**Hand-over after the customer visit: geostationary data relay satellite**

The customer runs a crewed station and several observation craft in low orbit. Each is out of touch with home for most of every orbit. They want a relay satellite in geostationary orbit, one a year. It is a premium product: dependability comes well before price, because nobody can repair it up there.

**Radio service**
- It follows two user craft at once, at altitudes up to 1,000 km: one in Ku band (13.5 GHz, at least 50 dBi) and one in S band (2.2 GHz, at least 35 dBi).
- It changes to the next user within a minute.
- It has a fixed Ku link to the home station, and fixed cover of the visible Earth for small users and beacons from 0.4 to 2.3 GHz.

**Power and upkeep**
- 2.2 kW of solar power on a 28 V bus.
- Full relay service through the longest eclipse, 72 minutes.
- Mounting faces of the electronics stay between -15 and +45 °C.
- It holds its longitude. North-south drift is accepted, as the ground stations track.
- Losing one computer, one motor driver or one motor winding must not stop the tracking.

**Launch**
- At most 1,300 kg, fuelled.
- It must fit a cylinder 4.2 m across and 5.0 m high above the launcher's mounting plane.
- The launcher holds it by four M12 separation bolts on a 1,030 x 870 mm rectangle. Inside them the adapter is open to 250 mm below that plane.
- Loads are 5 g along the launcher and 1.5 g sideways, in any direction, together.
- Nothing may move, fire or release until the craft has left the launcher.

The choice of processes and suppliers is open.

## Design

## What the orbit and the launcher ask

From geostationary height, a craft at 1,000 km stays within asin(7,378 / 42,164) = 10.1° of the Earth's centre. I give each steerable antenna 12° each way.

The relay payload takes 6 x 150 + 2 x 40 + 50 + 2 x 90 = 1,210 W, and the rest of the craft about 530 W with its motors, drive heaters and tank heater running. Five radiator heaters can add 600 W. A plasma thruster adds 700 W, so it fires in short spells with help from the battery, and with heaters off to stay within the power unit's 2.4 kW.

At 1,150 kg, 5 g puts 14 kN on each launcher bolt. With the booms folded back, the side load acts about 1.55 m from the bolts and adds 15 kN across the short side, or 20 kN on the diagonal. The worst corner carries 34 kN.

## Getting 4 m antennas and two wings of cells into 4.2 m

Two users at once need two reflectors. With 55% efficiency and some surface loss, 35 dBi in S band needs about 3.6 m. I take 4.2 m for both, as margin for shading and spillover.

| Option | At the brief's limits | Result |
|---|---|---|
| Cells on the body | 2.2 kW needs about 12 m² at the bought strings' 180 W/m²; the largest side has 1.4 x 2.97 = 4.2 m² | Loses to two folding wings |
| Rigid 3.6 m dishes beside the body | At the rim the cylinder leaves 1.08 - 0.70 = 0.38 m; the dish is 0.6 m deep. Turned round, its feed would stand in the body | Loses to folding ribs and mesh |
| Ku mesh straight from rib to rib | Rim error 2,100² x sin²(11.25°) / (4 x 1,531) = 27 mm, over one 22 mm wavelength | Ku mesh gets shaping cords; the S mesh runs straight |
| Moulded carbon-fibre structure | Lighter and steadier in heat, but needs moulds for one craft a year | Loses to aluminium |

The deck faces the Earth. The wings lie north and south and turn to the Sun. The booms reach east and west, and at full tilt a reflector's inner rim stays 1.78 m out along the boom's direction, where the deck antennas end at 1.46 m.

At solstice a reflector's shadow reaches 2.0 + 5.7 x tan 23.4° = 4.5 m along a wing, and further when it tilts. The first panel starts at 3.47 m, so three of its four cell rows are left out. Cells cover both faces; I count only one.

For launch, the panels fold in a Z against the radiators, and the booms fold back with closed umbrellas beside the body. Tie rods hold the wings. Pin pullers hold the hubs, and a hoop and saddle hold the rib tips, so launch loads bypass the gimbals.

## From four bolts into thin walls

Solid 36 mm posts take the bolts. Two folded channels, 195 mm high and 4 mm thick, carry the posts' load to fittings on the side walls. A post stands 144 mm from the channel's end: 34 kN x 144 mm / 52,700 mm³, with the screw holes taken off, is about 93 MPa, against a yield of about 195 MPa.

A 500 mm central tube holds the hydrazine tank and ties the floors together.

## Opening sixteen ribs together

Separate springs would open the ribs unevenly. Instead a motor and ball screw move one carrier with 16 racks, which turn toothed rib roots of 36 mm pitch radius. A stroke of 43 mm gives 43 / 36 rad = 68°. Each rib ends on its own stop screw, which sets the surface.

| Axis | Needs | Gets |
|---|---|---|
| Gimbals | about 3 N m, an estimate to be tested | 0.5 N m x 160 x 0.6 = 48 N m; rated 47 |
| Wing drives | slip-ring and bearing friction, to be measured | the same drive |
| Hub screw | 16 x 8 N m / 0.036 m = 3.6 kN; the 8 N m is an estimate | 2π x 2.2 N m / 2 mm = 6.9 kN before losses; rated 4 kN |
| Boom root | friction and cables, to be measured | spring: 45 N m folded, 19 N m open |

One drive size serves all six wing and gimbal axes: stepper, size 25 strain wave set and two 50 x 65 x 7 bearings, 32 mm over their outer faces. Dampers slow the wing and boom hinges; at a boom root, 45 N m / 1,500 N m s/rad gives 1.7°/s. Taper pins latch them open.

## Making one craft a year

Processes without dedicated tools win, except where a shape rules them out.

| Pieces | Material | Process and what it asks |
|---|---|---|
| Body panels | bought aluminium honeycomb, 5052 skins | laser-cut skins, bonded; screw holes 3 mm over what passes them |
| Plates, rings, rib webs | 6061-T6 | laser-cut; precise holes drilled or reamed |
| Floors, frames, boom halves | 5052-H32 | laser-cut and folded; bend relief |
| Shafts, yokes, struts | 6061-T6 tube | sawn and welded |
| Horn, cups, subreflector | 3003-H14 | spun; round shapes |
| Link dish | 3003-H14 | pressed, as it is not round |
| Drive housings, shafts | titanium grade 2, 420 steel | turned; they expand nearly as the bearings do |
| Hinge leaves, fork plates | 6061-T6 | milled |
| Radio windows | polycarbonate, PA12 | sawn, thermoformed or printed |
| Reflector surface | knitted fabric | shaped or cut gores |

Bought parts include cells, battery, radios, wheels, tanks, thrusters, bearings, reducers, motors and release units.

## Cables that turn, lines that must not leak

As drawn, each wing sends 1,100 W / 32 V = 34 A through slip rings. Six of their twelve 8 A ways carry it out and six back, 48 A. Boom cables run inside the lattice and loop at each axis. Propellant lines are welded steel tube.

## Closing the body last

1. Build the tube, tank, floors and wheels on the deck.
2. Add side walls, thrust beams and rear end. Weld and leak-test the lines through the open sides.
3. Close the body with the equipped radiators. They carry no propellant line, so they come off again for service on the ground.
4. Fit deck antennas, then reflectors on their booms, then wings. Test each opening, fold and lock.

## Check against the brief

| Target | Verdict |
|---|---|
| 2.2 kW, 28 V | Met when new and square to the Sun: 2 x (5 x 120 + 4 x 125) = 2,200 W. Missed at solstice: 2,200 x cos 23.4° = 2,020 W, and ageing takes more; the relay service needs about 1,740 W, or 2,340 W with the radiator heaters. Each wing needs a fourth panel with 490 W of cells: 3,180 x cos 23.4° = 2,920 W, which leaves a quarter for ageing, June's weaker Sun and the orbit's north-south drift; whether that lasts the craft's planned life is still to be worked out. It costs slip rings of 14 ways, cables and power-unit inputs for 1,590 W / 32 V = 50 A, longer tie rods and release units, and part of the 150 kg in hand |
| 1,300 kg | Met: 1,150 kg |
| 4.2 x 5.0 m | Met: 3.80 x 4.44 m |
| Bolt pattern and adapter | Met: 1,030 x 870 mm; an antenna reaches 172 mm below the plane |
| 5 g with 1.5 g | To be tested; only the beams are worked out here, and the posts, fittings, joints and welds must follow |
| Users to 1,000 km | Met: 12° against 10.1° |
| Next user in a minute | To be tested: 20.2° / 0.5°/s = 40 s, plus settling |
| 50 and 35 dBi | To be tested; estimates are 52 and 36 dBi |
| Fixed links | To be tested. The link dish looks straight down with a beam of about 70° x 22 / 630 = 2.4°; the customer must say where the home station stands, and the dish be turned to it if that is over 1.2° away |
| 72 min eclipse | Met when new, radiator heaters included: 2,340 W x 1.2 h = 2.8 of 3.5 kWh; the battery's ageing is still to be worked out |
| -15 to +45 °C | Hot side to be tested: 8 m² of radiator at 20 °C sheds about 2.7 kW before sunlight. Missed in the cold with the relay off: at -15 °C it still sheds 1.6 kW, against 530 + 600 = 1,130 W, or 1,370 W with both 120 W battery heaters on. It needs more heaters, or blankets in place of some tiles |
| Longitude | Thrust is enough by estimate: 1,150 kg x 2 m/s / 0.04 N = 16 h a year. To be tested: the open reflectors lie less than 30° off the axes of these thrusters' plumes, whose wear on the mesh must be worked out |
| One computer, driver or winding lost | Met for a driver or a winding: spare boards and twin windings. Missed for a computer: there are two, but the wheels and Earth sensors are cabled through only one of them, and the gyros and command radios through only the other; each side wall's attitude thrusters, which unload the wheels, also hang on a single computer. Each string needs a second cable, from its far end to the other computer, and each thruster one of its own; a short in one computer must not reach the other through them |
| Nothing live before separation | Not shown: the plungers of both separation switches lie 5 mm inside the bolts' rectangle, where the adapter is open. The launcher must offer a stop that presses them in by 4 mm, or the switches must move; on the ground, an arming plug left out backs them up |

Trade-offs and open points:
- The gimbals cannot hold the reflectors on the ground. A 74 kg reflector only 100 mm off its axis asks 73 N m, so it hangs from a rig.
- There is one power unit and one battery, and losing either ends the service. I have yet to ask the customer whether each needs a spare.
- Aluminium booms grow 2,890 x 23e-6 x 50 = 3.3 mm over 50 K.
- The ring that holds the Ku subreflector's can shades about 5% of that dish.
- The blankets are single films, and the plastic windows must prove themselves in vacuum and ultraviolet.
- Over 1,200 mm, bought inserts may stray 1.3 mm where the seam cleats allow 1.0, so all nine cores are ordered as one matched set.
- The pleating of the mesh is untested. One cable runs too close to the link dish, and some cable holes still need grommets.

The model that follows doesn't have the larger wings, the added computer cabling or the change against the cold yet. I won't release it for building until all three are drawn in, the cable by the link dish is moved, the missing grommets are added and the open points above are settled.

design.py (build123d, millimetres) builds the pieces and their assembly, and ends with product, the parts list, where each made piece names the folder of its shop programs. Its other words: bodies: what moves as one, the first standing still; joins: how the copies of a body hold; joints: a tree, each at 0 in the pose drawn; stops: copies that meet at the end of a range; couples: gears, screws, belts and cables; springs: their two ends; cables: drawn only; order: each copy with the way it comes from, and how far; show: about six seconds of the product at work; stands: false if it is held, hung or bolted down; slings: cloth or cord fast to two bodies; yearly: how many are made in a year; spec: the ratings, loads, sizes and flows of such a product; drives: what moves each axis; tools: tool points with their payload; balances: it walks, flies, swims or balances. Part 1 of 7:

FILE: design.py
from contextlib import contextmanager
from math import acos, atan, atan2, ceil, cos, degrees, hypot, pi, radians, sin, sqrt, tan

from build123d import *

X, Y, Z, O = Vector(1, 0, 0), Vector(0, 1, 0), Vector(0, 0, 1), Vector(0, 0, 0)
CUT = Mode.SUBTRACT
PITCH = {3: 0.5, 4: 0.7, 5: 0.8, 6: 1, 8: 1.25, 12: 1.75}  # ISO metric coarse
CLEAR = {3: 3.4, 4: 4.5, 5: 5.5, 6: 6.6, 8: 9, 12: 13.5}
COARSE = {5: 5.8, 6: 7, 8: 10}  # ISO 273 coarse, in the panels' plain inserts and in long feet that stand on the tapped ones
HEAD = {3: (5.5, 2.5), 4: (7, 3), 5: (8.5, 4), 6: (10, 5), 8: (13, 6), 12: (18, 10)}  # ISO 4762 head and socket
HEXAGON = {8: 13}  # ISO 4017 and 4032, across flats
BOND, PRESS, RUN = 0.1, 0.03, 0.05  # on the diameter: bond line, interference, running play
WIDE_BOND = 0.4  # bond line or weld gap on the diameter, where a side is raw tube, rolled, folded or laser-cut
HOUSING_FIT, JOURNAL_FIT, DOWEL_FIT = 0.02, 0.01, 0.02  # interference at a bearing's tight ring (N7 or k5), and under an m6 dowel or a bush
SLIP_FIT = 0.02  # play at a bearing's other ring (G6 or g5), and at a pilot

# Body; heights are from the Earth face of the deck
CORE, SKIN, BLANKET_T = 20, 0.5, 0.3  # honeycomb sandwich panels
PANEL = CORE + 2 * SKIN
SKIN_ROOM = 3  # on the diameter: round the screw at a tapped insert, and round its head at a plain one
EDGE_THREAD = 17  # depth of the blind M6 inserts in the cores' edges
BODY_X, BODY_Y, BODY_H, SEAM_Z = 700, 580, 2970, 1420
DECK_X, DECK_Y, DECK_CUT = 1085, 1270, 390
WING_Z, RECESS_D, RECESS_DEEP, RECESS_T = 1930, 370, 70, 3
TUBE_D, TUBE_T, RING_W, RING_T = 500, 1.5, 30, 10  # central load tube
TUBE_PORTS = [(20, 2880, 40), (270, 40, 20)]  # angle, height and size, for the tank's lines and the horn's cable
PIPES, PIPE_W, PIPE_L = {"lower": (80, (120, 430)), "upper": (1560, (215, 450))}, 20, 1300  # heat pipes in the radiators: start, and x on each side
BAY, FLOOR_T, FLOOR_LIP = 689, 1.5, 25  # floors and shear webs
BRACE_Z, BRACE_X, BRACE_W, BRACE_T = 2230, 120, 40, 12  # ties the upper radiators to the tube, under battery and power unit
FLOOR_Z, FLOOR_SCREWS = PANEL + 2 * BAY - FLOOR_T, (-450, 0, 450)  # the sandwich floor under the wheels
# A cleat on each edge of that floor carries the shear across the seam between a radiator's sections
CLEAT_W, CLEAT_T, CLEAT_L, CLEAT_GAUGE, SEAM_SCREWS = 35, 10, 1240, 22, range(-600, 601, 150)
CLEAT_SCREWS = [(a + b) / 2 for a, b in zip(SEAM_SCREWS, SEAM_SCREWS[1:])]
TANK_Z, TANK_D, TANK_L, TANK_PCD, GAS_PORT = 2560, 430, 560, 464, 50  # hydrazine tank
FILL_X, FILL_SCREWS = (330, 410, 490), [(0, -24), (0, 24)]  # fill and drain valves for gas, hydrazine and xenon, between the xenon tanks
MASS_CENTRE_Z, ORBIT_PCD, ORBIT_PORT = 1250, 130, 32  # the east and west thrusters push through the open craft's centre of mass
TILE, SEAM_W, TILE_T = 50, 3, 0.6
FRAME_FOOT, FRAME_TOP, FRAME_H, FRAME_T, FRAME_LIP = (645, 520), (560, 480), 300, 2, 30
# A post under each launcher pad passes free through the rear panel. Two beams take the posts' 34 kN (5 g of thrust, 1.5 g sideways) to fittings on the side walls
PAD_IN, CORNER_POST_W, POST_WINDOW, CORNER_T, CORNER_SCREWS = 45, 36, 54, 8, [(15, 55), (15, 90)]  # the pads' screws: in from the frame's edge, and along it
LAUNCH_X, LAUNCH_Y = FRAME_TOP[0] - PAD_IN, FRAME_TOP[1] - PAD_IN
SWITCH_AT, SWITCH_THREAD, SWITCH_L, SWITCH_PIN, SWITCH_STROKE = (-85, -50), 12, 30, 6, 4  # the launcher holds in a separation switch in each south pad
BEAM_H, BEAM_T, BEAM_LIP, BEAM_TAB, FITTING_T = 195, 4, 42, 52, 20
BEAM_X, BEAM_Y, BEAM_Z = BODY_X - PANEL - FITTING_T, LAUNCH_Y - CORNER_POST_W / 2, BODY_H - BEAM_H / 2
BEAM_ROWS, TAB_SCREWS = range(-70, 71, 28), [(u, v) for u in (24, 48) for v in (-55, 0, 55)]  # M8, at a post and at a beam's end
FITTING_SCREWS = [(440, -35), (450, -290), (490, -400), *[(532, z) for z in (-70, -190, -280, -370, -460)]]
HOIST_T, HOIST_EYE = 20, (BEAM_X + FITTING_T / 2, 520)  # at the rear panel's corners, each over a wall fitting
HOIST_SCREWS = [(HOIST_EYE[0], HOIST_EYE[1] + y) for y in (-28, 28)]
XENON_D, XENON_L, XENON_Y, XENON_Z, SADDLE_X, SADDLE_T = 280, 900, 255, 165, 270, 20
# Each tank is fixed by its blind boss, and slides and swells in two cushioned straps
CUSHION_T, CUSHION_SQUEEZE, STRAP_W, STRAP_EAR, STRAP_X, SADDLE_SCREWS = 6, 0.6, 10, 16, 167, (-70, 70)
XENON_BOSS, STAY_W, STAY_SCREWS = XENON_L / 2 + 20, 30, (-595, -500, -405)
CRADLE_Z, CRADLE_T, CRADLE_R, CRADLE_X, HOOP_D, HOOP_WALL = 600, 10, 390, 570, 30, 3
CRADLE_SCREWS = (-450, -150, 150, 450)
HOOP_PIN, HOOP_LUG_T, HOOP_LUG_W, HOOP_DOWEL = 14, 10, 24, 8  # the hoop swings on its cradle
CRADLE_FOOT, CRADLE_ROWS = (1000, 100, 8), 70
TRACKERS, TRACKER_T = ((1184, 782), (1238, 505)), 6
# The trackers' bracket is screwed and dowelled to the radiator's ear (x, and height over the seam), and stayed to the side wall
TRACKER_Z, TRACKER_RIB_X, TRACKER_STAY_Y = SEAM_Z - TRACKER_T, 1130, 370
TRACKER_SCREWS, TRACKER_DOWELS = [(900, 35), (900, 225), (1050, 30), (1050, 205)], [(975, 30), (975, 215)]
TRACKER_TURNS = (-45, -90)  # each looks away from the wing, and past the other
WALL_SCREWS, REAR_SCREWS = (150, 530, 910, 1100, 1290, 1550, 1980, *range(2375, 2736, 90), 2840), range(-400, 401, 200)
TRIPOD_H, TRIPOD_FOOT, TRIPOD_TOP, STRUT_D, PAD_T = 383, 160, 24, 25, 5
TRIPOD_PAD_T, TRIPOD_TOP_T, PAD_SCREWS = 8, 12, [(0, -27), (0, 27)]
TRIPOD_Y, TRIPOD_Z = 250, {"Ku": 2650, "S": 1970}
LOCK_TRIPOD_Z = TRIPOD_Z["Ku"]  # the folded reflectors are locked on the Ku tripods, and on a like pair on the S wall
BACKING_D, BACKING_T, THRUSTER_PORT = 110, 10, 85  # a disc inside the wall spreads the pull of their lower feet; a thruster's lines pass beside it
NOZZLE_CANT = 45  # the S wall's nozzles are turned apart, so that they fire past those locks
VALVES_AT = (360, 1000)  # y and z, inside the Ku wall
ARMING_AT, ARMING_SCREWS = (-430, 2250), [(-28, 0), (28, 0)]  # y and z, outside the S wall, beside the folded reflector
# Film heaters keep the radiators above -10 C; the battery stands on insulating rails, and two more keep it above 10 C
HEATER, RAIL = (300, 150, 0.5), (24, 10)
HEATERS_AT = {"North lower": [(330, 595)], "South lower": [(330, 595)], "North upper": [(-330, 1760), (330, 1760)], "South upper": [(330, 1660)]}
SHELF_X, SHELF_SLOPE, SHELF_W, GUSSET_L, GUSSET_H = 660, 30, 500, 660, 450
SHEET_T, LIP = 2, 30  # brackets and small radiators
EDGE_RADIATOR, SENSOR_RADIATOR, EDGE_RADIATOR_AT = (1090, 235), (324, 214), (25, DECK_Y + 32)
RADIATOR_LUG, RADIATOR_LUGS = (26, 20), [x + u for x in (-420, 0, 420) for u in (-55, 0, 55)]  # under the edge radiator's overhang: reach and thickness, and their places
WHEEL_TILT, WHEEL_AT = 30, (450, 330)  # reaction wheel pyramid

# Deck antennas
HELIX_AT, HELIX_D, HELIX_WALL, HELIX_BASE, HELIX_L, HELIX_TIP = 435, 180, 3, 250, 770, 120
HELIX_WIRE, HELIX_LEAD, HELIX_TURNS, HELIX_START = 12, 135, 5.5, 14
HELIX_FEED = [(4, 0, 120), (4, -(HELIX_D + HELIX_WIRE) / 2, 190)]  # the cable's way out through the base
CONE_AT, CONE_D, CONE_POST, CONE_LID, CONE_H = (1080, 60), 760, 170, 160, 400
CONE_FLANGE, CONE_PCD, CONE_LID_T, CONE_RING_T = (196, 8), 176, 1.5, 3  # the lid's whole flat is screwed down on the post's flange
ROD_FOOT, ROD_THREAD, ROD_WALL, DISC_Z, DISC_T, CROSS_W, PLUG_L, PLUG_HEAD = 6, 17, 2, 130, 3, 70, 10, 3
RODS = {"Rod": (45, 1010, 170, 8), "Whip": (25, 600, 90, 6)}  # tube, its length, ground disc, screw
ROD_RINGS, LONE_ROD = {"Rod": ((790, -865), 370), "Whip": ((-705, 960), 170)}, (-790, -810)
COMMAND_AT, REAR_ANTENNA_X, REAR_MAST_X, REAR_SENSOR_X, CAMERA_AT = (500, 1170), 30, -340, -870, (-BODY_X, -100, 2600)
SUN_SENSORS, SUN_SCREW_SPAN = ((-100, 60), (40, 60), (-40, 155), (100, 155)), 56
SUN_TURNS = (135, 95, 115, 75)  # their windows look along the plate, in the orbit plane, and fan out clear of the Earth sensors
HELIX_PCD, HORN_PCD, HORN_SCREWS, POST_PCD = 225, 120, 8, 145
HORN_RIBS, HORN_RIB = 12, (50, 12)  # behind the horn's rim: height and thickness
# The link dish is an offset piece of a paraboloid whose axis points at the Earth; its focus is (y, z) from the post's foot
LINK_AT, LINK_TILT, LINK_D, LINK_F, LINK_FOCUS, LINK_T, LINK_DEEP, LINK_SKIRT, LINK_POST, POST_W = (-35, -1000), 32, 630, 260, (70, 700), 1.5, 79, 30, 690, 60
LINK_OFFSET = 2 * LINK_F * tan(radians(LINK_TILT))
LINK_RIM = Vector(0, LINK_OFFSET, (LINK_OFFSET**2 + LINK_D**2 / 4) / 4 / LINK_F)  # the rim's centre, from the paraboloid's vertex
LINK_SEAT = Vector(0, *LINK_FOCUS) - Z * LINK_F + LINK_RIM
LINK_BACK = LINK_SEAT - Z.rotate(Axis.X, LINK_TILT) * (LINK_DEEP + LINK_T + POST_W / 2)  # on the arm's axis
LINK_REACH = (LINK_BACK.Y - POST_W / 2) / cos(radians(LINK_TILT))

# Drive, one size for wings and gimbals
DRIVE_D, DRIVE_PCD, FLANGE_D, FLANGE_PCD, FLANGE_Z, PILOT_D = 110, 96, 80, 64, 13, 30
GEAR_L, MOTOR_L, CAP_L, CAP_SEAT = 66, 46, 28, 14
DRIVE_L = GEAR_L + MOTOR_L + CAP_L
MAIN_BEARING, ROTOR_BEARING = (50, 65, 7), (25, 37, 7)  # 61810 and 6805
BEARING_SPAN, SPLINE_D, SPLINE_Z, SPLINE_T, SPLINE_PCD, FLEX_PCD = 32, 85, -50, 7, 76, 32  # size 25 strain wave set
STATOR_D, STATOR_Z, STATOR_L, ROTOR_SEAT, QUILL_D, QUILL_L = 76, -78, 26, 28, 14, 146
FLEX_BORE, SHIM_T, WAVE_SPRING_T = 18, 0.5, 1
WAVE_SEAT = (20, 9.4)  # diameter, and its flat from the axis
RATIO, STUB_D, STUB_WALL, STUB_FLANGE_T = 160, 40, 3, 8

# Solar wings
ROOT_Y, PANEL_Y, PANEL_L, PANEL_W, PANEL_GAP = 1400, 3470, 2055, 1440, 90
WING_CORE, WING_SKIN, WING_BORDER, VENT_D, VENTS = 15, 0.3, 11, 5, (500, 1555)  # the perforated honeycomb breathes through four vents in the frame
WING_T = WING_CORE + 2 * WING_SKIN
RING_D, RING_BORE, RING_IN, NOTCH = 110, 80, 15, 105  # hold-down rings at the panels' ends
CELL_MARGIN, CELL_T, FIELD_GAP, ROWS, STRINGS, CELLS = 18, 0.5, 16, 4, 10, 8
PIN_Z, LEAF_T, LEAF_L, KNUCKLE_R, LEAF_SCREWS, LEAF_LATCH = WING_T / 2 + 12, 14, 98, 24, (62, 86), 15.5  # hinges for a Z fold
LAP, LEAF_PIN = 6.5, 12  # the laps leave 1 mm of float on each edge of a panel
YOKE_TUBE, CROSS_TUBE, ROOT_BAR, TIP_BLOCK = 40, 25, (220, 25, 44), (66, 110, 44)
YOKE_BLADE_L, FORK_BACK, FORK_T, CAP_T, ARM_X, CROSS_Y = 62, 62, 10, 8, 85, 25
# The shaft folds up at a cranked hinge in the recess, and the yoke folds back on it at the knuckle, so that the stack lies on the lock posts
CRANK, KNUCKLE_DROP, KNUCKLE_LUG = 100, 4, (64, 60, 16)
DRIVE_Y = BODY_Y - RECESS_DEEP
SHOULDER_Y = DRIVE_Y + FLANGE_Z + FORK_T + FORK_BACK
STACK_Y = SHOULDER_Y + CRANK + 2 * (PIN_Z + KNUCKLE_DROP) + 2 * PIN_Z  # the middle of the first panel, folded
STACK_Z = WING_Z + CRANK + (ROOT_Y - SHOULDER_Y) - (PANEL_Y - PANEL_GAP - ROOT_Y)  # and its lower end
EDGE_LUGS, EDGE_LUG, PINS_X, PIN_D = (66, PANEL_L / 2, PANEL_L - 66), (55, 20), 770, 25  # tabs on the panels' edges rest on the lock pins
POSTS_Z, PINS_Z = (STACK_Z + RING_IN, STACK_Z + PANEL_L - RING_IN), [STACK_Z + y for y in EDGE_LUGS]
POST_D, LOCK_BASE, LOCK_BASE_T, LOCK_PCD, LOCK_BORE = 120, 130, 4, 100, 20
CUP_D, CUP_BORE, CUP_CONE, CONE_DEEP, LOCK_NUT, TIE_ROD, LOCK_CASE_L = 60, 40, 54, 3, (48, 24, 16), 8, 170  # cups, cones and tie rod
TIE_STROKE = 6 * PIN_Z + LOCK_NUT[2]
# Torsion springs: wire, mean diameter, turns, leg, preload in degrees
SPRINGS = {"Panel spring": (3, 21, 17, 58, 70), "Yoke spring": (4.5, 28, 13, 58, 65), "Boom spring": (8, 56, 12, 125, 62)}
COIL_GAP, SPRING_PLAY = 0.3, 1
# Dampers: case, its length, rotor, the pin's seat and flat, that seat's length, screw, screw circle
DAMPERS = {**dict.fromkeys(("Wing damper", "Root damper"), (28, 36, 20, (10, 4.2), 16, 3, 38)), "Damper": (70, 34, 30, (16, 6), 22, 5, 90)}
EAR_ANGLE = 150
BUSH_D, LEAF_BUSH_L = {8: 10, 12: 14, 14: 16, 16: 18, 18: 20, 22: 25}, 6  # ISO 3547 wrapped bushes: bore and outside

# Booms and gimbals
HINGE_AT, DROOP, BOOM_L, TRACK = (1150, -530, -180), 5.5, 2890, 12
BOOM_AF, BOOM_T, BOOM_BAY, BOOM_START, BOOM_END, BOOM_PLATE = 120, 3, 128, 212, 2790, 8
CHEEK_T, SIDE_PLAY, LATCH_ANGLE, LATCH_STROKE, LATCH_TAPER, HINGE_BOX_AT, HEAD_T = 12, 0.5, 60, 7, 4, (-110, 100), 12
# Root hinges: blade thickness and radius, pin, stop pin's circle and diameter, latch's circle, anchor dowels, fold
KNUCKLES = {"Yoke": (12, 31, 14, 19, 8, 24, 10, 90), "Boom": (20, 60, 20, 38, 16, 46, 16, 88.5)}
CHEEK_TOP, BOOM_FOOT, BOOM_FOOT_SCREWS = (-200, -70), (110, 10), [(x, y) for x in (-42, 42) for y in (-155, -120, -85)]
# The foot is screwed through the deck into a sole, whose rib takes the folded arm's 5 kN into the radiator's plane
SOLE_X, SOLE_T, BOOM_RIB_T, BOOM_RIB_H, BOOM_RIB_SCREWS = (982, DECK_X - 2), 12, 8, 480, [(x, z) for x in (730, 835) for z in (70, 195, 320, 445)]
BANDS, BAND_L, COLLAR_Y, COLLAR_T, BOOM_BOX = (215, 1190), 60, 2010, 10, (90, 750, 280)
GIMBAL_Z, ROLL_FACE, CROSS, HUB_BRACKET, ANGLE_T = 230, 100, (170, 125), (160, 90), 10
CROSS_X, CROSS_L, BRACKET_L, BRACKET_SCREWS = 105, 120, 110, [(x, -100 - y) for x in (-35, 35) for y in (35, 70)]

# Reflectors; z = 0 is the vertex, and -z looks to Earth
RIBS, DISH_R, DISH_DEEP, MESH_T, MESH_IN = 16, 2100, 720, 0.5, 220
HALF = 180 / RIBS
RIB_W, RIB_T, RIB_DEEP, RIB_CHORD, RIB_START, RIB_BAYS, SPACER_BAYS = 40, 2, 60, 7, 260, 14, (6,)
STRIP_T, STRIP_UP, STRIP_KNOTS = 1, 4, (270, 425, 965, 1525, 1950)  # a strip joins the lower chords of each rib, and takes the mesh's pull across
STOP_AT, STOP_L, SPACER_D = (290, 32), 55, 12  # open, each rib's first spacer bears on a stop screw of its own
RIB_POST_W, RIB_POST_SCREWS, OVERTRAVEL = 30, [(-9, -9), (9, 9)], 0.3
RIB_BUSH_L, RIB_BUSH_FLANGE, RIB_PIN_END = 7.5, (15, 1), 6  # each rib's pin runs in two flanged dry bushes
# A ball screw lifts a ring of racks, and these turn the toothed roots of the ribs
HINGE_R, HINGE_Z, RIB_PIN, MODULE, TEETH, SECTOR_TEETH, PRESSURE_ANGLE, BACKLASH = 205, 30, 8, 2, 36, 9, 20, 0.4
RACK_L, RACK_T, RACK_GAPS, RACK_SCREWS, RACK_SEAT, CARRIER_T, STROKE, SCREW_LEAD = 70, 14, 10, (-9, 9), 7, 20, 43, 2
HUB_D, HUB_TOP, COVER_T, CROWN_D, CROWN_T = 740, 104, 3, 620, 10
CROWN_WINDOWS, CROWN_WINDOW_D = 524, 60
GUIDE_D, GUIDE_R, BULKHEAD_Z, BULKHEAD_T, NEMA34, NEMA34_PILOT = 16, 70, -70, 12, 69.6, 73
SCREW_SEAT, DRAW_SEAT, COLUMN_SCREWS = (12, 5), 31, range(30, 360, 60)  # the ball screw's end and flat, its draw screw's seat; angles of the column's screws
COLUMN_D, COLUMN_T, COLUMN_TOP, COLUMN_L, FEED_RING_T = 330, 1.5, -30, {"Ku": 810, "S": 1210}, 8
COLUMN_FLANGE, COLUMN_RODS, COLUMN_ROD_L = (400, 8), range(45, 360, 90), 1080  # the S column's end flange, and the angles and length of its rods
CAN_D, CAN_T, CAN_L, CAN_GAP, CAGE_R, CAGE_D = 400, 3, 380, 380, (152, 212), 14
RADIO_Y, RADIO_H, RADIO_THREAD, RADIO_X, RADIO_SCREWS = (130, 350), 330, 15, {"Ku": (-410, 420), "S": (-380, 380)}, [(s * x, y) for s in (1, -1) for x, y in ((115, 145), (100, 245))]
HOOD_T, HOOD_H, HOOD_SCREWS = 1.5, 315, [(x, y) for x in (-350, -40) for y in (160, 320)]
HUB_TRACKER_AT, HUB_TRACKER_SCREWS = (190, 250), [(x, y) for x in (-170, 40) for y in (-79, 79)]
FEED_BACK, S_FEED_L, SHROUD_T = {"Ku": 101, "S": -9}, 480, 3
TIP_R, TIP, TIP_UP = 1935, (120, 85, 3), 22  # the two plates of a rib's tip: start, size, and height over the mesh
TIP_BAR, TIP_BAR_AT, TIP_VEE, TIP_PAD, PAD_PROUD, PAD_SQUEEZE = (14, 6), (32, 58), 5, (70, 12), 3, 0.3  # folded, the tips' bars key into a ring
CORD_RINGS, CORD_D = range(460, DISH_R, 200), 1  # shaping cords draw the Ku mesh back to the paraboloid between the ribs
MESH_KNOTS = range(250, 2000, 260)  # where the arcs of an S gore meet
FOCUS = DISH_R**2 / 4 / DISH_DEEP
SUB_AT = FOCUS - 120  # the Ku subreflector's vertex, from where it lights the whole dish
SECTOR_R, TOOTH_PITCH = MODULE * TEETH / 2, pi * MODULE
CARRIER_R, CARRIER_Z = HINGE_R - SECTOR_R + MODULE - RACK_T, HINGE_Z - (RACK_GAPS - 3) / 2 * TOOTH_PITCH
CROWN_Z = HUB_TOP - COVER_T - CROWN_T
# Folded, a reflector hangs parallel to the body; two lugs of its lock plate lie in pin pullers on the tripods, and a tongue in a fork on the boom
STOW = KNUCKLES["Boom"][7] - DROOP
STOW_X, STOW_Z = HINGE_AT[0] + BOOM_L * cos(radians(STOW)), HINGE_AT[2] + BOOM_L * sin(radians(STOW))
LOCK_T, LUG_R, LUG_PIN, CLEVIS, PULLER_AT, PULLER_STROKE, PULLER_SCREWS = 16, 22, 12, (60, 42, 65), 40, 28, [(-20, 0), (20, 0)]
TONGUE_X, TONGUE_W, REST_T, REST_Z, END_PLATE_T = 400, 24, 16, (-34, 30), 16
LOCK_TOP = HUB_TOP + LOCK_T
LUG_Y, PULLER_Y = BODY_X + TRIPOD_H + TRIPOD_TOP_T + PULLER_AT - STOW_X, STOW_Z - GIMBAL_Z + HUB_TOP + LOCK_T / 2 - LOCK_TRIPOD_Z
# The S-band feed's tip is the lowest point
DECK_Z = (BOOM_L + 20) * sin(radians(DROOP)) + (GIMBAL_Z - COLUMN_TOP + COLUMN_L["S"] + SHROUD_T + S_FEED_L) * cos(radians(DROOP)) - HINGE_AT[2]

# Drive electronics
BOARD, BOARD_T, BOARD_R, BOARD_Y, POST_X, POST_Y = (150, 90), 1.6, 3, 52, (-70, 0, 70), 40
BOARD_HOLES = [(x, y) for x in POST_X for y in (-POST_Y, POST_Y)]
PLUG_X, PLUG_Y = {"axes": (-55, -31.5, 31.5, 55), "supply": -12.5, "bus": 12.5}, -33
CASE, CASE_WALL, CASE_FLOOR, CASE_BOSS, CASE_SCREWS, LID_SCREWS = (190, 230, 32), 4, 4, 9, (206, 200), (174, 214)
LID_T = 5  # as a radiation shield

# Bought electronics: case size, grams, catalogue name
UNITS = {
    "Battery": ((520, 380, 240), 42000, "lithium-ion battery 8s 28 V 3.5 kWh with protection and thermistors, in its blanket"),
    "Power unit": ((480, 330, 230), 32000, "power conditioning and distribution unit 28 V 2.4 kW with a switch, fuse and latch-up limiter on each branch, heater and release outputs, and arming circuit"),
    "Thruster supply": ((380, 260, 190), 14000, "plasma thruster power unit with selector for three thrusters, 28 V 700 W"),
    "Computer": ((290, 230, 180), 9000, "onboard computer 28 V 30 W"),
    "Gyro": ((200, 180, 140), 4500, "fibre-optic gyro unit 28 V 15 W"),
    "Command radio": ((240, 170, 120), 4000, "command and telemetry transponder 28 V 25 W"),
    "Amplifier": ((370, 150, 110), 8000, "Ku-band travelling-wave tube amplifier with its supply 28 V 150 W"),
    "S amplifier": ((370, 150, 110), 8000, "solid-state amplifier 0.4 to 2.3 GHz, 28 V 150 W"),
    "Receiver": ((360, 260, 160), 16000, "Ku-band repeater receiver, frequency converter and three channel filters 28 V 40 W"),
    "S receiver": ((360, 260, 160), 16000, "S-band, L-band and UHF repeater receiver, frequency converter and three channel filters 28 V 40 W"),
    "Multiplexer": ((520, 300, 150), 20000, "Ku-band waveguide multiplexer WR-75 with coaxial adapters"),
    "S multiplexer": ((520, 300, 150), 20000, "coaxial cavity multiplexer for S band, L band and UHF, 0.4 to 2.3 GHz, 50 ohm"),
    "Valve set": ((260, 160, 110), 6000, "propellant valve, filter and regulator set, with thermostats for its own and the lines' heaters"),
    "Tracker unit": ((110, 150, 70), 1500, "star tracker electronics 28 V 8 W"),
}
FOOT, FOOT_T, SOCKET_PITCH, SOCKET_ROWS, TWO_ROWS = 18, 4, 36, (30, 75), ("Power unit", "Computer")
SCREW_GRAMS = 2700  # what one M5 insert carries of a unit, at 20 g
HARNESS_AT, CABLE_WAY, DECK_WAY = (590, 110), 36, (865, 48)  # where cables pass the floors, the booms' end plates, and (y, z) the gussets


# Features
def polar(r, angle):
    return (r * cos(radians(angle)), r * sin(radians(angle)))


def flat_xy(point):
    return (point.X, point.Y)


def circle_of(pcd, count, start=0):
    return [polar(pcd / 2, start + 360 * k / count) for k in range(count)]


def corners(w, h):
    return [(-w / 2, -h / 2), (w / 2, -h / 2), (w / 2, h / 2), (-w / 2, h / 2)]


def both_sides(half):
    """An outline that is symmetric about x = 0, from its right half."""
    return [*half, *[(-x, y) for x, y in reversed(half)]]


def pad(outline, z0, z1, plane=Plane.XY, mode=Mode.ADD, radius=0):
    with BuildSketch(plane.offset(z0)) as sketch:
        Polygon(*outline, align=None)
        if radius:
            fillet(sketch.vertices(), radius)
    extrude(sketch.sketch, amount=z1 - z0, dir=plane.z_dir, mode=mode)


def block(x0, x1, y0, y1, z0, z1, mode=Mode.ADD, radius=0):
    pad([(x0, y0), (x1, y0), (x1, y1), (x0, y1)], z0, z1, mode=mode, radius=radius)


def barrel(d, start, along, length, mode=Mode.ADD):
    add(Solid.make_cylinder(d / 2, length, Plane(Vector(start), z_dir=along)), mode=mode)


def holes(d, points, z0, z1, plane=Plane.XY):
    if points:
        add([Solid.make_cylinder(d / 2, z1 - z0, Plane(plane.from_local_coords((x, y, z0)), z_dir=plane.z_dir)) for x, y in points], mode=CUT)


def blind_thread(d, point, along, depth):
    """The tap drill goes three pitches deeper than the thread."""
    end, core = depth + 3 * PITCH[d], (d - PITCH[d]) / 2
    half = Face(Wire.make_polygon([(r, 0, z) for r, z in ((0, 0), (d / 2, 0), (d / 2, depth), (core, depth), (core, end), (0, end))]))
    return Plane(Vector(point), z_dir=along) * Solid.revolve(half, 360, Axis.Z)


def tapped(d, points, along, depth):
    add([blind_thread(d, p, along, depth) for p in points], mode=CUT)


def disc(x, y, d):
    return Wire.make_circle(d / 2, Plane((x, y, 0)))


def perforated(blank, openings, t):
    extrude(Face(blank.outer_wire(), [*blank.inner_wires(), *openings]), amount=t, dir=Z, clean=False)


def turned(profile, lead_in=0, mode=Mode.ADD):
    """A section (r, z) about Z; square outside corners take the lead-in chamfer where there is room for it."""
    ring, points = [Vector(p) for p in profile], []
    turn = sum(a.cross(b).Z for a, b in zip(ring, ring[1:] + ring[:1]))
    for a, b, c in zip(ring[-1:] + ring[:-1], ring, ring[1:] + ring[:1]):
        square = abs((b - a).dot(c - b)) < 1e-6 and (b - a).cross(c - b).Z * turn > 0
        if lead_in and square and b.X > 0 and min((b - a).length, (c - b).length) > 2.5 * lead_in:
            points += [b + (a - b).normalized() * lead_in, b + (c - b).normalized() * lead_in]
        else:
            points.append(b)
    with BuildSketch(Plane.XZ) as sketch:
        Polygon(*points, align=None)
    revolve(sketch.sketch, Axis.Z, mode=mode)


def stepped(*steps):
    """The side of a stepped round, from (diameter, z from, z to)."""
    return [p for d, z0, z1 in steps for p in ((d / 2, z0), (d / 2, z1))]


def ring(outer, inner, z0, z1):
    turned(stepped((outer, z0, z1), (inner, z1, z0)))


def mill_flat(seat, z0, z1):
    block(seat[1], seat[0], -seat[0], seat[0], z0, z1, CUT)


def d_bore(seat, z0, z1):
    d, flat = seat
    with BuildSketch(Plane.XY.offset(z0)) as sketch:
        Circle(d / 2)
        split(bisect_by=Plane.YZ.offset(flat + RUN), keep=Keep.BOTTOM)
    extrude(sketch.sketch, amount=z1 - z0, mode=CUT)


def bend_line(p, q, angle, t, plane=Plane.XY):
    """The axis of a bend (inside radius t) off the edge p to q of a sheet that lies on its left, and the plane of the leg beyond."""
    p, q = plane.from_local_coords(p), plane.from_local_coords(q)
    up, edge = plane.z_dir, (p - q).normalized()
    hinge = Axis(q + up * (2 * t if angle > 0 else -t), edge if angle > 0 else -edge)
    spin = Axis(O, hinge.direction)
    return hinge, Plane((q - hinge.position).rotate(spin, abs(angle)) + hinge.position, edge, up.rotate(spin, abs(angle)))


def flange(p, q, angle, leg, t, taper=(0, 0), plane=Plane.XY):
    """Bends a leg off the edge p to q; gives the leg's plane."""
    hinge, leg_plane = bend_line(p, q, angle, t, plane)
    p, q = plane.from_local_coords(p), plane.from_local_coords(q)
    up, width = plane.z_dir * t, (p - q).length
    revolve(Face(Wire.make_polygon([p, q, q + up, p + up])), hinge, abs(angle))
    pad([(0, 0), (width, 0), (width - taper[0], leg), (taper[1], leg)], 0, t, leg_plane)
    return leg_plane


def mandrel(points, t, off=0):
    """The inside (r, z) of a spun piece, from its middle outward; with off, its outside. A third number is a corner's radius."""
    radii, points = [p[2:] for p in points[1:]], [Vector(p[:2]) for p in points]
    ways = [(b - a).normalized() for a, b in zip(points, points[1:])]
    edges, last = [], points[0] + ways[0].cross(Z) * off
    for p, u, v, given in zip(points[1:], ways, ways[1:], radii):
        hand = 1 if u.cross(v).Z > 0 else -1
        radius = given[0] if given else (3 if hand > 0 else 4) * t
        centre = p + (v - u).normalized() * radius / cos(acos(u.dot(v)) / 2)
        arc = [centre + w.cross(Z).normalized() * (hand * radius + off) for w in (u, u + v, v)]
        edges += [Edge.make_line(last, arc[0]), Edge.make_three_point_arc(*arc)]
        last = arc[2]
    return [*edges, Edge.make_line(last, points[-1] + ways[-1].cross(Z) * off)]


def spun(points, t):
    inside, outside = mandrel(points, t), mandrel(points, t, t)
    ends = [Edge.make_line(inside[0] @ 0, outside[0] @ 0), Edge.make_line(inside[-1] @ 1, outside[-1] @ 1)]
    revolve(Plane.XZ * Face(Wire([*inside, *outside, *ends])), Axis.Z)


def sawn(section, length, start=0, end=0):
    """Stock along Z; a mitre moves its cut by tan(mitre) times x."""
    extrude(Pos(0, 0, -200) * section, amount=length + 400, dir=Z)
    split(bisect_by=Plane(O, z_dir=(-sin(radians(start)), 0, cos(radians(start)))), keep=Keep.TOP)
    split(bisect_by=Plane(Z * length, z_dir=(-sin(radians(end)), 0, cos(radians(end)))), keep=Keep.BOTTOM)


def section(stock):
    with BuildSketch() as sketch:
        kind, w, h, wall = stock["type"], stock.get("w"), stock.get("h"), stock.get("wall")
        if kind == "round":
            Circle(stock["d"] / 2)
        elif kind == "tube":
            Circle(stock["d"] / 2)
            Circle(stock["d"] / 2 - wall, mode=CUT)
        elif kind == "angle":
            Polygon((0, 0), (w, 0), (w, wall), (wall, wall), (wall, h), (0, h), align=None)
        elif kind == "box":
            RectangleRounded(w, h, stock["r"])
            RectangleRounded(w - 2 * wall, h - 2 * wall, stock["r"] - wall, mode=CUT)
        else:
            Rectangle(w, h)
    return sketch.sketch


def tube(d, wall):
    return {"type": "tube", "d": d, "wall": wall}


def arc_slot(r, width, start, end):
    with BuildSketch() as sketch:
        SlotArc(Edge.make_circle(r, start_angle=start, end_angle=end), width)
    return sketch.sketch


def cut_outs(outlines, z0, z1, plane=Plane.XY):
    add([Solid.extrude(plane.offset(z0) * Face(Wire.make_polygon(o)), plane.z_dir * (z1 - z0)) for o in outlines], mode=CUT)


def shrunk(triangle, by):
    """A triangle with its sides moved in."""
    a, b, c = map(Vector, triangle)
    sides = ((b - c).length, (c - a).length, (a - b).length)
    middle = (a * sides[0] + b * sides[1] + c * sides[2]) / sum(sides)
    inside = (b - a).cross(c - a).length / sum(sides)
    return [middle + (p - middle) * (1 - by / inside) for p in (a, b, c)]


def upright(z):
    return Plane((0, z, 0), X, -Y)


# Stock that is sawn to length: section, length, and the mitres at its ends
TRIPOD_LEAN = degrees(atan((TRIPOD_FOOT - TRIPOD_TOP) / (TRIPOD_H - TRIPOD_PAD_T)))
CAGE_LEAN = degrees(atan((CAGE_R[1] - CAGE_R[0]) / CAN_GAP))
SHAFT_Y, KNUCKLE_L = SHOULDER_Y + YOKE_BLADE_L + CAP_T, PANEL_GAP / 2 + KNUCKLE_LUG[1] + ROOT_BAR[1]
BLOCK_Y = PANEL_Y - PANEL_GAP - TIP_BLOCK[1]
ARM_FROM, ARM_TO = Vector(ARM_X, ROOT_Y + KNUCKLE_L), Vector((PANEL_W - TIP_BLOCK[0]) / 2, BLOCK_Y)
ARM_LEAN = degrees(atan((ARM_TO - ARM_FROM).X / (ARM_TO - ARM_FROM).Y))
STUB_X = CROSS_X + DRIVE_L + FLANGE_Z + STUB_FLANGE_T
POST = {"type": "box", "w": POST_W, "h": POST_W, "wall": 2, "r": 4}
STOCK = {
    "Tripod strut": (tube(STRUT_D, 2), hypot(TRIPOD_FOOT - TRIPOD_TOP, TRIPOD_H - TRIPOD_PAD_T), -TRIPOD_LEAN, -TRIPOD_LEAN),
    "Corner post": ({"type": "rect", "w": CORNER_POST_W, "h": CORNER_POST_W}, BEAM_H - BEAM_T + PANEL + FRAME_H),
    "Seam cleat": ({"type": "angle", "w": CLEAT_W, "h": CLEAT_W, "wall": CLEAT_T}, CLEAT_L),
    "Lock pin": ({"type": "round", "d": PIN_D}, STACK_Y - WING_CORE / 2 - BODY_Y),
    "Helix former": (tube(HELIX_D, HELIX_WALL), HELIX_L),
    "Feed can": (tube(CAN_D, CAN_T), CAN_L),
    "Cone post": (tube(110, 3), CONE_POST - PAD_T - CONE_FLANGE[1] - CONE_LID_T),
    "Rod": (tube(RODS["Rod"][0], ROD_WALL), RODS["Rod"][1]),
    "Whip": (tube(RODS["Whip"][0], ROD_WALL), RODS["Whip"][1]),
    "Link post": (POST, LINK_POST - PAD_T),
    "Link arm": (POST, round(LINK_REACH + 30), LINK_TILT),
    "Quill": (tube(QUILL_D, 1), QUILL_L),
    "Wing shaft": (tube(STUB_D, STUB_WALL), ROOT_Y - KNUCKLE_L - SHAFT_Y),
    "Knuckle lug": ({"type": "rect", "w": KNUCKLE_LUG[0], "h": KNUCKLE_LUG[2]}, KNUCKLE_LUG[1]),
    "Root bar": ({"type": "rect", "w": ROOT_BAR[2], "h": ROOT_BAR[1]}, ROOT_BAR[0]),
    "Yoke arm": (tube(YOKE_TUBE, 2), (ARM_TO - ARM_FROM).length, ARM_LEAN, ARM_LEAN),
    "Yoke crossbar": (tube(CROSS_TUBE, 2), PANEL_W - 2 * TIP_BLOCK[0]),
    "Boom band": (tube(145, 4), BAND_L),
    "Gimbal stub": (tube(STUB_D, STUB_WALL), -HINGE_AT[1] + 15 - STUB_X),
    "Gimbal cross": ({"type": "angle", "w": CROSS[0], "h": CROSS[1], "wall": ANGLE_T}, CROSS_L),
    "Hub bracket": ({"type": "angle", "w": HUB_BRACKET[0], "h": HUB_BRACKET[1], "wall": ANGLE_T}, BRACKET_L),
    "Upper sleeve": (tube(GUIDE_D + 4, 2), CROWN_Z - CARRIER_Z - CARRIER_T / 2 - STROKE),
    "Lower sleeve": (tube(GUIDE_D + 4, 2), CARRIER_Z - CARRIER_T / 2 - OVERTRAVEL - BULKHEAD_Z),
    "Rib post": ({"type": "rect", "w": RIB_POST_W, "h": RIB_W - 2 * (RIB_T + RIB_BUSH_FLANGE[1] + SIDE_PLAY)}, CROWN_Z - HINGE_Z + 10),
    "Rib rack": ({"type": "rect", "w": RIB_W + 2, "h": RACK_T}, RACK_L),
    "Column rod": (tube(CAGE_D, 2), COLUMN_ROD_L),
    "Cage strut": (tube(CAGE_D, 2), hypot(CAGE_R[1] - CAGE_R[0], CAN_GAP), -CAGE_LEAN, -CAGE_LEAN),
}
# Spun pieces: the inside from the middle outward, and the sheet
SPUN = {
    "Recess cup": ([(FLANGE_D / 2 + 1, 0), (RECESS_D / 2, 0), (RECESS_D / 2, RECESS_DEEP), (RECESS_D / 2 + 27, RECESS_DEEP)], RECESS_T),
    "Helix cup": ([(20, 0), (160, 0), (350, 120)], 1),
    "Horn": ([(15, 0), (70, 0), (200, 490), (218, 490)], 1.5),
    "Cone lid": ([(15, 0), (100, 0), (CONE_D / 2 - 20, CONE_LID), (CONE_D / 2, CONE_LID)], CONE_LID_T),
    "Cone": ([(15, 0), (60, 0), (CONE_D / 2 + 10, CONE_H + 25)], 3.1),
    "Hub cover": ([(10, 0), (HUB_D / 2 - COVER_T, 0), (HUB_D / 2 - COVER_T, 30)], COVER_T),
    "Feed cone": ([(20, 0), (40, 0), (120, 120), (140, 120)], 1),
    "Subreflector": ([(5, 0), (45, 0, 330), (135, 21, 600), (CAN_D / 2 - CAN_T - 1 - WIDE_BOND / 2, 46), (CAN_D / 2 - CAN_T - 1 - WIDE_BOND / 2, 80)], 1),  # two arcs follow the hyperboloid between feed and focus
    "Feed shroud": ([(30, 0), (110, 0), (167, 60), (167, 360)], SHROUD_T),
}
# Shells rolled from one blank and welded: diameter, sheet, length, holes (angle, height, size)
COLUMN_SEAT = BULKHEAD_Z - BULKHEAD_T / 2
SHELLS = {
    "Central tube": (TUBE_D, TUBE_T, BODY_H - PANEL, TUBE_PORTS),
    **{name + " column": (COLUMN_D, COLUMN_T, length, [(a, length + COLUMN_SEAT - COLUMN_TOP, 6) for a in COLUMN_SCREWS]) for name, length in COLUMN_L.items()},
}


def cut_length(name):
    with BuildPart() as part:
        sawn(section(STOCK[name][0]), *STOCK[name][1:])
    return part.part


def spun_shell(name, d=0, points=()):
    with BuildPart() as part:
        spun(*SPUN[name])
        holes(d, points, -5, 1)
    return part.part


def rolled_shell(name):
    d, t, length, ports = SHELLS[name]
    with BuildPart() as part:
        ring(d, d - 2 * t, 0, length)
        for angle, z, size in ports:
            barrel(size, Z * z, (*polar(1, angle), 0), d, CUT)
    return part.part


def round_plate(outer, inner, t, d=0, points=()):
    with BuildPart() as part:
        ring(outer, inner, 0, t)
        holes(d, points, 0, t)
    return part.part


def screw(d, length):
    with BuildPart() as part:
        turned([(0, -length), (0.4 * d, -length), (d / 2, 0.1 * d - length), (d / 2, 0), *stepped((HEAD[d][0], 0, 0.9 * d)), (HEAD[d][0] / 2 - 0.08 * d, d), (0, d)])
        pad(circle_of(HEAD[d][1] / cos(radians(30)), 6), 0.45 * d, d, mode=CUT)
    return part.part


def dowel(d, length):
    with BuildPart() as part:
        turned([(0, 0), *stepped((d, 0, length)), (0, length)], 0.1 * d)
    return part.part


def hexagon(d, height):
    pad(circle_of(HEXAGON[d] / cos(radians(30)), 6), 0, height)
    turned([(0, 0), *stepped((HEXAGON[d] + 2.2, 0, height)), (0, height)], 1, Mode.INTERSECT)


def bolt(d, length):
    with BuildPart() as part:
        hexagon(d, 5.3)
        turned([(0, -length), (0.4 * d, -length), (d / 2, 0.1 * d - length), (d / 2, 0), (0, 0)])
    return part.part


def nut(d):
    with BuildPart() as part:
        hexagon(d, 6.8)
        holes(d, [(0, 0)], 0, 6.8)
    return part.part


def bush(bore, length):
    with BuildPart() as part:
        turned(stepped((BUSH_D[bore], 0, length), (bore, length, 0)), 0.3)
    return part.part


def make_rib_bush():
    outside, (rim, t) = BUSH_D[RIB_PIN], RIB_BUSH_FLANGE
    with BuildPart() as part:
        turned(stepped((outside, t - RIB_BUSH_L, 0), (rim, 0, t), (RIB_PIN, t, t - RIB_BUSH_L)), 0.3)
    return part.part


# Sandwich panels: place, outline, round windows (x, y, d)
WALL_Y, WALL_X, EDGE_X = BODY_Y - PANEL, BODY_X - PANEL, BODY_X + 30

WALL = [(-WALL_Y, PANEL), (WALL_Y, PANEL), (WALL_Y, BODY_H), (-WALL_Y, BODY_H)]
RECESS = [(0, WING_Z, RECESS_D + 26)]
PANELS = {
    "Deck": (Plane.XY, [(DECK_X - DECK_CUT, -DECK_Y), (DECK_X, DECK_CUT - DECK_Y), (DECK_X, -130), (1290, -30), (1290, 210), (DECK_X, 370),
                        (DECK_X, DECK_Y - DECK_CUT), (DECK_X - DECK_CUT, DECK_Y), (DECK_CUT - DECK_X, DECK_Y), (-DECK_X, DECK_Y - DECK_CUT),
                        (-DECK_X, DECK_CUT - DECK_Y), (DECK_CUT - DECK_X, -DECK_Y)], [(-1400, 0, 1000)]),
    "Ku wall": (Plane.YZ.offset(WALL_X), WALL, []),
    "S wall": (Plane.YZ.offset(-BODY_X), WALL, []),
    "North lower": (upright(BODY_Y), both_sides([(980, PANEL), (980, 1270), (860, 1270), (860, SEAM_Z)]), []),
    "South lower": (upright(-WALL_Y), both_sides([(860, PANEL), (860, SEAM_Z)]), []),
    "North upper": (upright(BODY_Y), [(-EDGE_X, SEAM_Z), (1070, SEAM_Z), (1070, 1640), (EDGE_X, 1760), (EDGE_X, 1830), (890, 1860), (890, 2020), (EDGE_X, 2050),
                                      (EDGE_X, 2780), (800, 2815), (800, BODY_H), (-850, BODY_H), (-850, 2830), (-EDGE_X, 2800), (-EDGE_X, 2050), (-890, 2020), (-890, 1860), (-EDGE_X, 1830)], list(RECESS)),
    "South upper": (upright(-WALL_Y), [(-1070, SEAM_Z), (860, SEAM_Z), (860, 2440), (EDGE_X, 2440), (EDGE_X, 2780), (800, 2815), (800, BODY_H),
                                       (-800, BODY_H), (-800, 2815), (-EDGE_X, 2780), (-EDGE_X, 2440), (-860, 2440), (-860, 1690), (-1070, 1640)], list(RECESS)),
    "Rear": (Plane.XY.offset(BODY_H), both_sides([(EDGE_X, -BODY_Y), (EDGE_X, -330), (950, -230), (950, 230), (EDGE_X, 330), (EDGE_X, BODY_Y)]), []),
    "Wheel floor": (Plane.XY.offset(FLOOR_Z), corners(2 * WALL_X, 2 * WALL_Y), [(0, 0, TUBE_D + 2), *[(x, y, 90) for x, y in corners(2 * HARNESS_AT[0], 2 * HARNESS_AT[1])]]),
}
inserts = {name: [] for name in PANELS}  # (x, y, screw, tapped), filled as the equipment is laid out
dowel_holes = {name: [] for name in PANELS}  # (x, y, dowel), reamed in an insert; the skins clear them
edge_threads = {name: [] for name in PANELS}  # (point, direction); the cores are ordered as one set, with these matched to their mates in one jig
bare = {name: [] for name in PANELS}  # outlines that a blanket leaves free


def pipes_in(name):
    start, xs = PIPES.get(name.split()[-1], (0, ()))
    return [(side * x, start) for x in xs for side in (1, -1)]


def blank(name):
    _, outline, windows = PANELS[name]
    with BuildSketch(mode=Mode.PRIVATE) as sketch:
        Polygon(*outline, align=None)
        for window in windows:
            add(Face(disc(*window)), mode=CUT)
    return sketch.face()


def honeycomb(name):
    """Its cell walls are perforated, so the air leaves by the panel's edges."""
    channels = [Wire.make_polygon([(x + u, y + PIPE_L / 2 + v) for u, v in corners(PIPE_W + WIDE_BOND, PIPE_L + 2)]) for x, y in pipes_in(name)]
    reamed = [disc(x, y, d + SLIP_FIT) for x, y, d in dowel_holes[name]]
    with BuildPart() as part:
        perforated(blank(name), channels + reamed + [disc(x, y, d if tap else COARSE[d]) for x, y, d, tap in inserts[name]], CORE)
        if edge_threads[name]:
            add([Solid.make_cylinder(6 / 2, EDGE_THREAD, Plane(p - Z * SKIN, z_dir=way)) for p, way in edge_threads[name]], mode=CUT)
    return part.part


def skin(name):
    passing = [(x, y, d if tap else HEAD[d][0]) for x, y, d, tap in inserts[name]] + dowel_holes[name]
    with BuildPart() as part:
        perforated(blank(name), [disc(x, y, d + SKIN_ROOM) for x, y, d in passing], SKIN)
    return part.part


def blanket(name):
    with BuildPart() as part:
        with BuildSketch() as sketch:
            add(blank(name))
            add([Face(disc(x, y, 2 * d + 4)) for x, y, d, _ in inserts[name]] + [Face(disc(*o) if len(o) == 3 else Wire.make_polygon(o)) for o in bare[name]], mode=CUT)
        extrude(sketch.faces().sort_by(SortBy.AREA)[-1], amount=BLANKET_T, dir=Z)
    return part.part


def make_heat_pipe():
    with BuildPart() as part:
        block(-PIPE_W / 2, PIPE_W / 2, 0, PIPE_L, 0, CORE)
    return part.part


def seams(xs, ys, t):
    """The joints between tiles or cells on a sheet that is t thick."""
    vee = lambda v, floor: Face(Wire.make_polygon([(v, floor), (v + SEAM_W, 2 * t - floor), (v - SEAM_W, 2 * t - floor)]))
    add([Solid.extrude(upright(-1) * vee(x, t / 3), Y * BODY_H) for x in xs], mode=CUT)
    add([Solid.extrude(Plane.YZ.offset(-DECK_X) * vee(y, t / 2), X * 2 * DECK_X) for y in ys], mode=CUT)


def tiles(fields, clear=(), post=None):
    """Mirror tiles on their film, over the fields (x0, x1, y0, y1), left out round the circles (x, y, d) and the lock post at this height."""
    x0, x1, y0, y1 = (pick(f[k] for f in fields) for k, pick in enumerate((min, max, min, max)))
    with BuildPart() as part:
        for field in fields:
            block(*field, 0, TILE_T)
        for x, y, d in clear:
            holes(d, [(x, y)], 0, TILE_T)
        if post:
            pad([(x, post + y) for x, y in corners(LOCK_BASE + 2, LOCK_BASE + 2)], 0, TILE_T, mode=CUT)
        seams(range(x0 + TILE, x1, TILE), range(y0 + TILE, y1, TILE), TILE_T)
    return part.part


LOWER_CLEAR = [(s * (BODY_X - PANEL / 2), z, 14) for s in (1, -1) for z in WALL_SCREWS if z < SEAM_Z] + [(s * PINS_X, PINS_Z[0], PIN_D + 2) for s in (1, -1)]
LOWER_CLEAR += [(x, FLOOR_Z + PANEL / 2, 14) for x in SEAM_SCREWS]


def make_upper_tiles():
    return tiles([(-650, 650, 1500, 2850)], [(0, WING_Z, RECESS_D + 58), (BRACE_X, BRACE_Z, 14), (-BRACE_X, BRACE_Z, 14)], POSTS_Z[1])


def make_north_tiles():
    return tiles([(-975, 975, 60, 1260), (-825, 825, 1260, 1410)], LOWER_CLEAR, POSTS_Z[0])


def make_south_tiles():
    return tiles([(-850, 850, 60, 1410)], LOWER_CLEAR, POSTS_Z[0])


def make_shelf_tiles():
    return tiles([(-325, 325, 0, SHELF_W)])


def make_edge_tiles():
    return tiles([(-525, 525, 0, 200)])


# Inner structure
RING_SCREWS = circle_of(TUBE_D + RING_W + 2, 6, 30)
WEB_X = TUBE_D / 2 + RING_W + 5


def make_tube_ring():
    return round_plate(TUBE_D + 2 * RING_W, TUBE_D + WIDE_BOND, RING_T, CLEAR[6], RING_SCREWS)


def make_top_ring():
    return round_plate(TUBE_D + 2 * RING_W, TUBE_D + WIDE_BOND, RING_T, 6, RING_SCREWS)


def make_tank_ring():
    return round_plate(TUBE_D - 2 * TUBE_T - WIDE_BOND, TANK_D + 6, RING_T, 6, circle_of(TANK_PCD, 6))


def make_brace():
    with BuildPart() as part:
        barrel(TUBE_D + 2 * BRACE_W, O, Z, BRACE_T)
        for x in (BRACE_X, -BRACE_X):
            block(x - BRACE_W / 2, x + BRACE_W / 2, -WALL_Y, WALL_Y, 0, BRACE_T)
        holes(TUBE_D + WIDE_BOND, [(0, 0)], 0, BRACE_T)
        for side in (1, -1):
            tapped(6, [(x, side * WALL_Y, BRACE_T / 2) for x in (BRACE_X, -BRACE_X)], Y * -side, 16)
    return part.part


def make_floor():
    t, ends = FLOOR_T, corners(2 * WALL_X - 4 * FLOOR_T, 2 * WALL_Y - 4 * FLOOR_T - 2)  # free of the radiators, which come off
    with BuildPart() as part:
        pad(ends, 0, t)
        for p, q in zip(ends, ends[1:] + ends[:1]):
            inset = (Vector(q) - Vector(p)).normalized() * 4
            flange(Vector(p) + inset, Vector(q) - inset, -90, FLOOR_LIP - 2 * t, t)
        holes(TUBE_D + 2, [(0, 0)], 0, t)
        holes(90, corners(2 * HARNESS_AT[0], 2 * HARNESS_AT[1]), 0, t)
    return part.part


def make_seam_cleat():
    with BuildPart() as part:
        sawn(section(STOCK["Seam cleat"][0]), CLEAT_L)
        holes(COARSE[6], [(CLEAT_GAUGE, CLEAT_L / 2 + v) for v in CLEAT_SCREWS], -CLEAT_T, 0, Plane.XZ)
        holes(6, [(CLEAT_GAUGE, CLEAT_L / 2 + v) for v in SEAM_SCREWS], 0, CLEAT_T, Plane.YZ)
    return part.part


def make_shear_web():
    t, w, h = FLOOR_T, WALL_X - WEB_X - 2 * FLOOR_T, BAY - 5 * FLOOR_T
    with BuildPart() as part:
        pad([(0, 0), (w, 0), (w, h - 40), (w - 10, h - 30), (w - 10, h), (0, h)], 0, t)
        flange((0, 0), (w - 30, 0), 90, FLOOR_LIP, t)
        flange((w - 30, h), (0, h), 90, FLOOR_LIP, t)
        flange((w, 30), (w, h - 45), 90, FLOOR_LIP, t)
        holes(150, [(w / 2, h / 4), (w / 2, 3 * h / 4)], 0, t)
    return part.part


WHEEL_SEAT, WHEEL_W, WHEEL_PCD, WHEEL_T, STAND_SCREWS = 250, 200, 180, 3, [(15, 18), (185, 18)]
STAND_H = WHEEL_SEAT * sin(radians(WHEEL_TILT)) - 3 * WHEEL_T * cos(radians(WHEEL_TILT))
# The stand's low foot, leg and high foot: edge and angle of each bend
STAND_BENDS = [((-WHEEL_SEAT / 2, WHEEL_W / 2), (-WHEEL_SEAT / 2, -WHEEL_W / 2), WHEEL_TILT), ((WHEEL_SEAT / 2, -WHEEL_W / 2), (WHEEL_SEAT / 2, WHEEL_W / 2), -90 - WHEEL_TILT), ((WHEEL_W, STAND_H), (0, STAND_H), 90)]
STAND_FEET = [bend_line(*STAND_BENDS[0], WHEEL_T)[1], bend_line(*STAND_BENDS[2], WHEEL_T, bend_line(*STAND_BENDS[1], WHEEL_T)[1])[1]]


def make_wheel_stand():
    t = WHEEL_T
    with BuildPart() as part:
        pad(corners(WHEEL_SEAT, WHEEL_W), 0, t)
        flange(*STAND_BENDS[0], 30, t)
        flange(*STAND_BENDS[2], 30, t, plane=flange(*STAND_BENDS[1], STAND_H, t))
        holes(CLEAR[6], circle_of(WHEEL_PCD, 4, 45), 0, t)
        for foot in STAND_FEET:
            holes(CLEAR[5], STAND_SCREWS, 0, t, foot)
    return part.part


def unit_screws(name):
    (w, d, _), grams, _ = UNITS[name]
    count = max(2, ceil(grams / SCREW_GRAMS / 2))
    return [(side * (w + FOOT) / 2, (d - 30) * (k / (count - 1) - 0.5)) for side in (1, -1) for k in range(count)]


def equipment(size, screws, rows=1):
    """A ribbed case on a foot plate, with rows of sockets on its -y side."""
    w, d, h = size
    block(-w / 2 - FOOT, w / 2 + FOOT, -d / 2, d / 2, 0, FOOT_T, radius=5)
    block(-w / 2, w / 2, -d / 2, d / 2, FOOT_T, h, radius=4)
    holes(CLEAR[5], screws, 0, FOOT_T)
    cut_outs([[(x - 1, -d), (x + 1, -d), (x + 1, d), (x - 1, d)] for x in (-w / 4, 0, w / 4)], h - 2, h)
    each_side = max(1, (w // 2 - 20) // SOCKET_PITCH)
    add([Solid.make_box(28, 8, 12, Plane((k * SOCKET_PITCH - 14, -d / 2 - 8, z - 6))) for k in range(-each_side, each_side + 1) for z in SOCKET_ROWS[:rows]])


def unit(name):
    with BuildPart() as part:
        equipment(UNITS[name][0], unit_screws(name), 1 + (name in TWO_ROWS))
    return part.part


def make_battery_rail():
    (w, t), length = RAIL, UNITS["Battery"][0][1]
    with BuildPart() as part:
        pad(corners(w, length), 0, t)
        holes(CLEAR[5], [(0, y) for x, y in unit_screws("Battery") if x > 0], 0, t)
    return part.part


def make_film_heater():
    with BuildPart() as part:
        pad(corners(*HEATER[:2]), 0, HEATER[2], radius=10)
        block(-15, 15, -HEATER[1] / 2, 20 - HEATER[1] / 2, 0, 8)  # thermostat and leads
    return part.part


def make_arming_socket():
    with BuildPart() as part:
        pad(corners(72, 44), 0, FOOT_T, radius=8)
        turned([(0, FOOT_T), *stepped((32, FOOT_T, 14), (40, 14, 34)), (0, 34)], 1)
        holes(CLEAR[5], ARMING_SCREWS, 0, FOOT_T)
    return part.part


def capsule(d, length):
    with BuildSketch(Plane.XZ) as sketch:
        SlotOverall(length, d, rotation=90)
        split(bisect_by=Plane.YZ)
    revolve(sketch.sketch, Axis.Z)
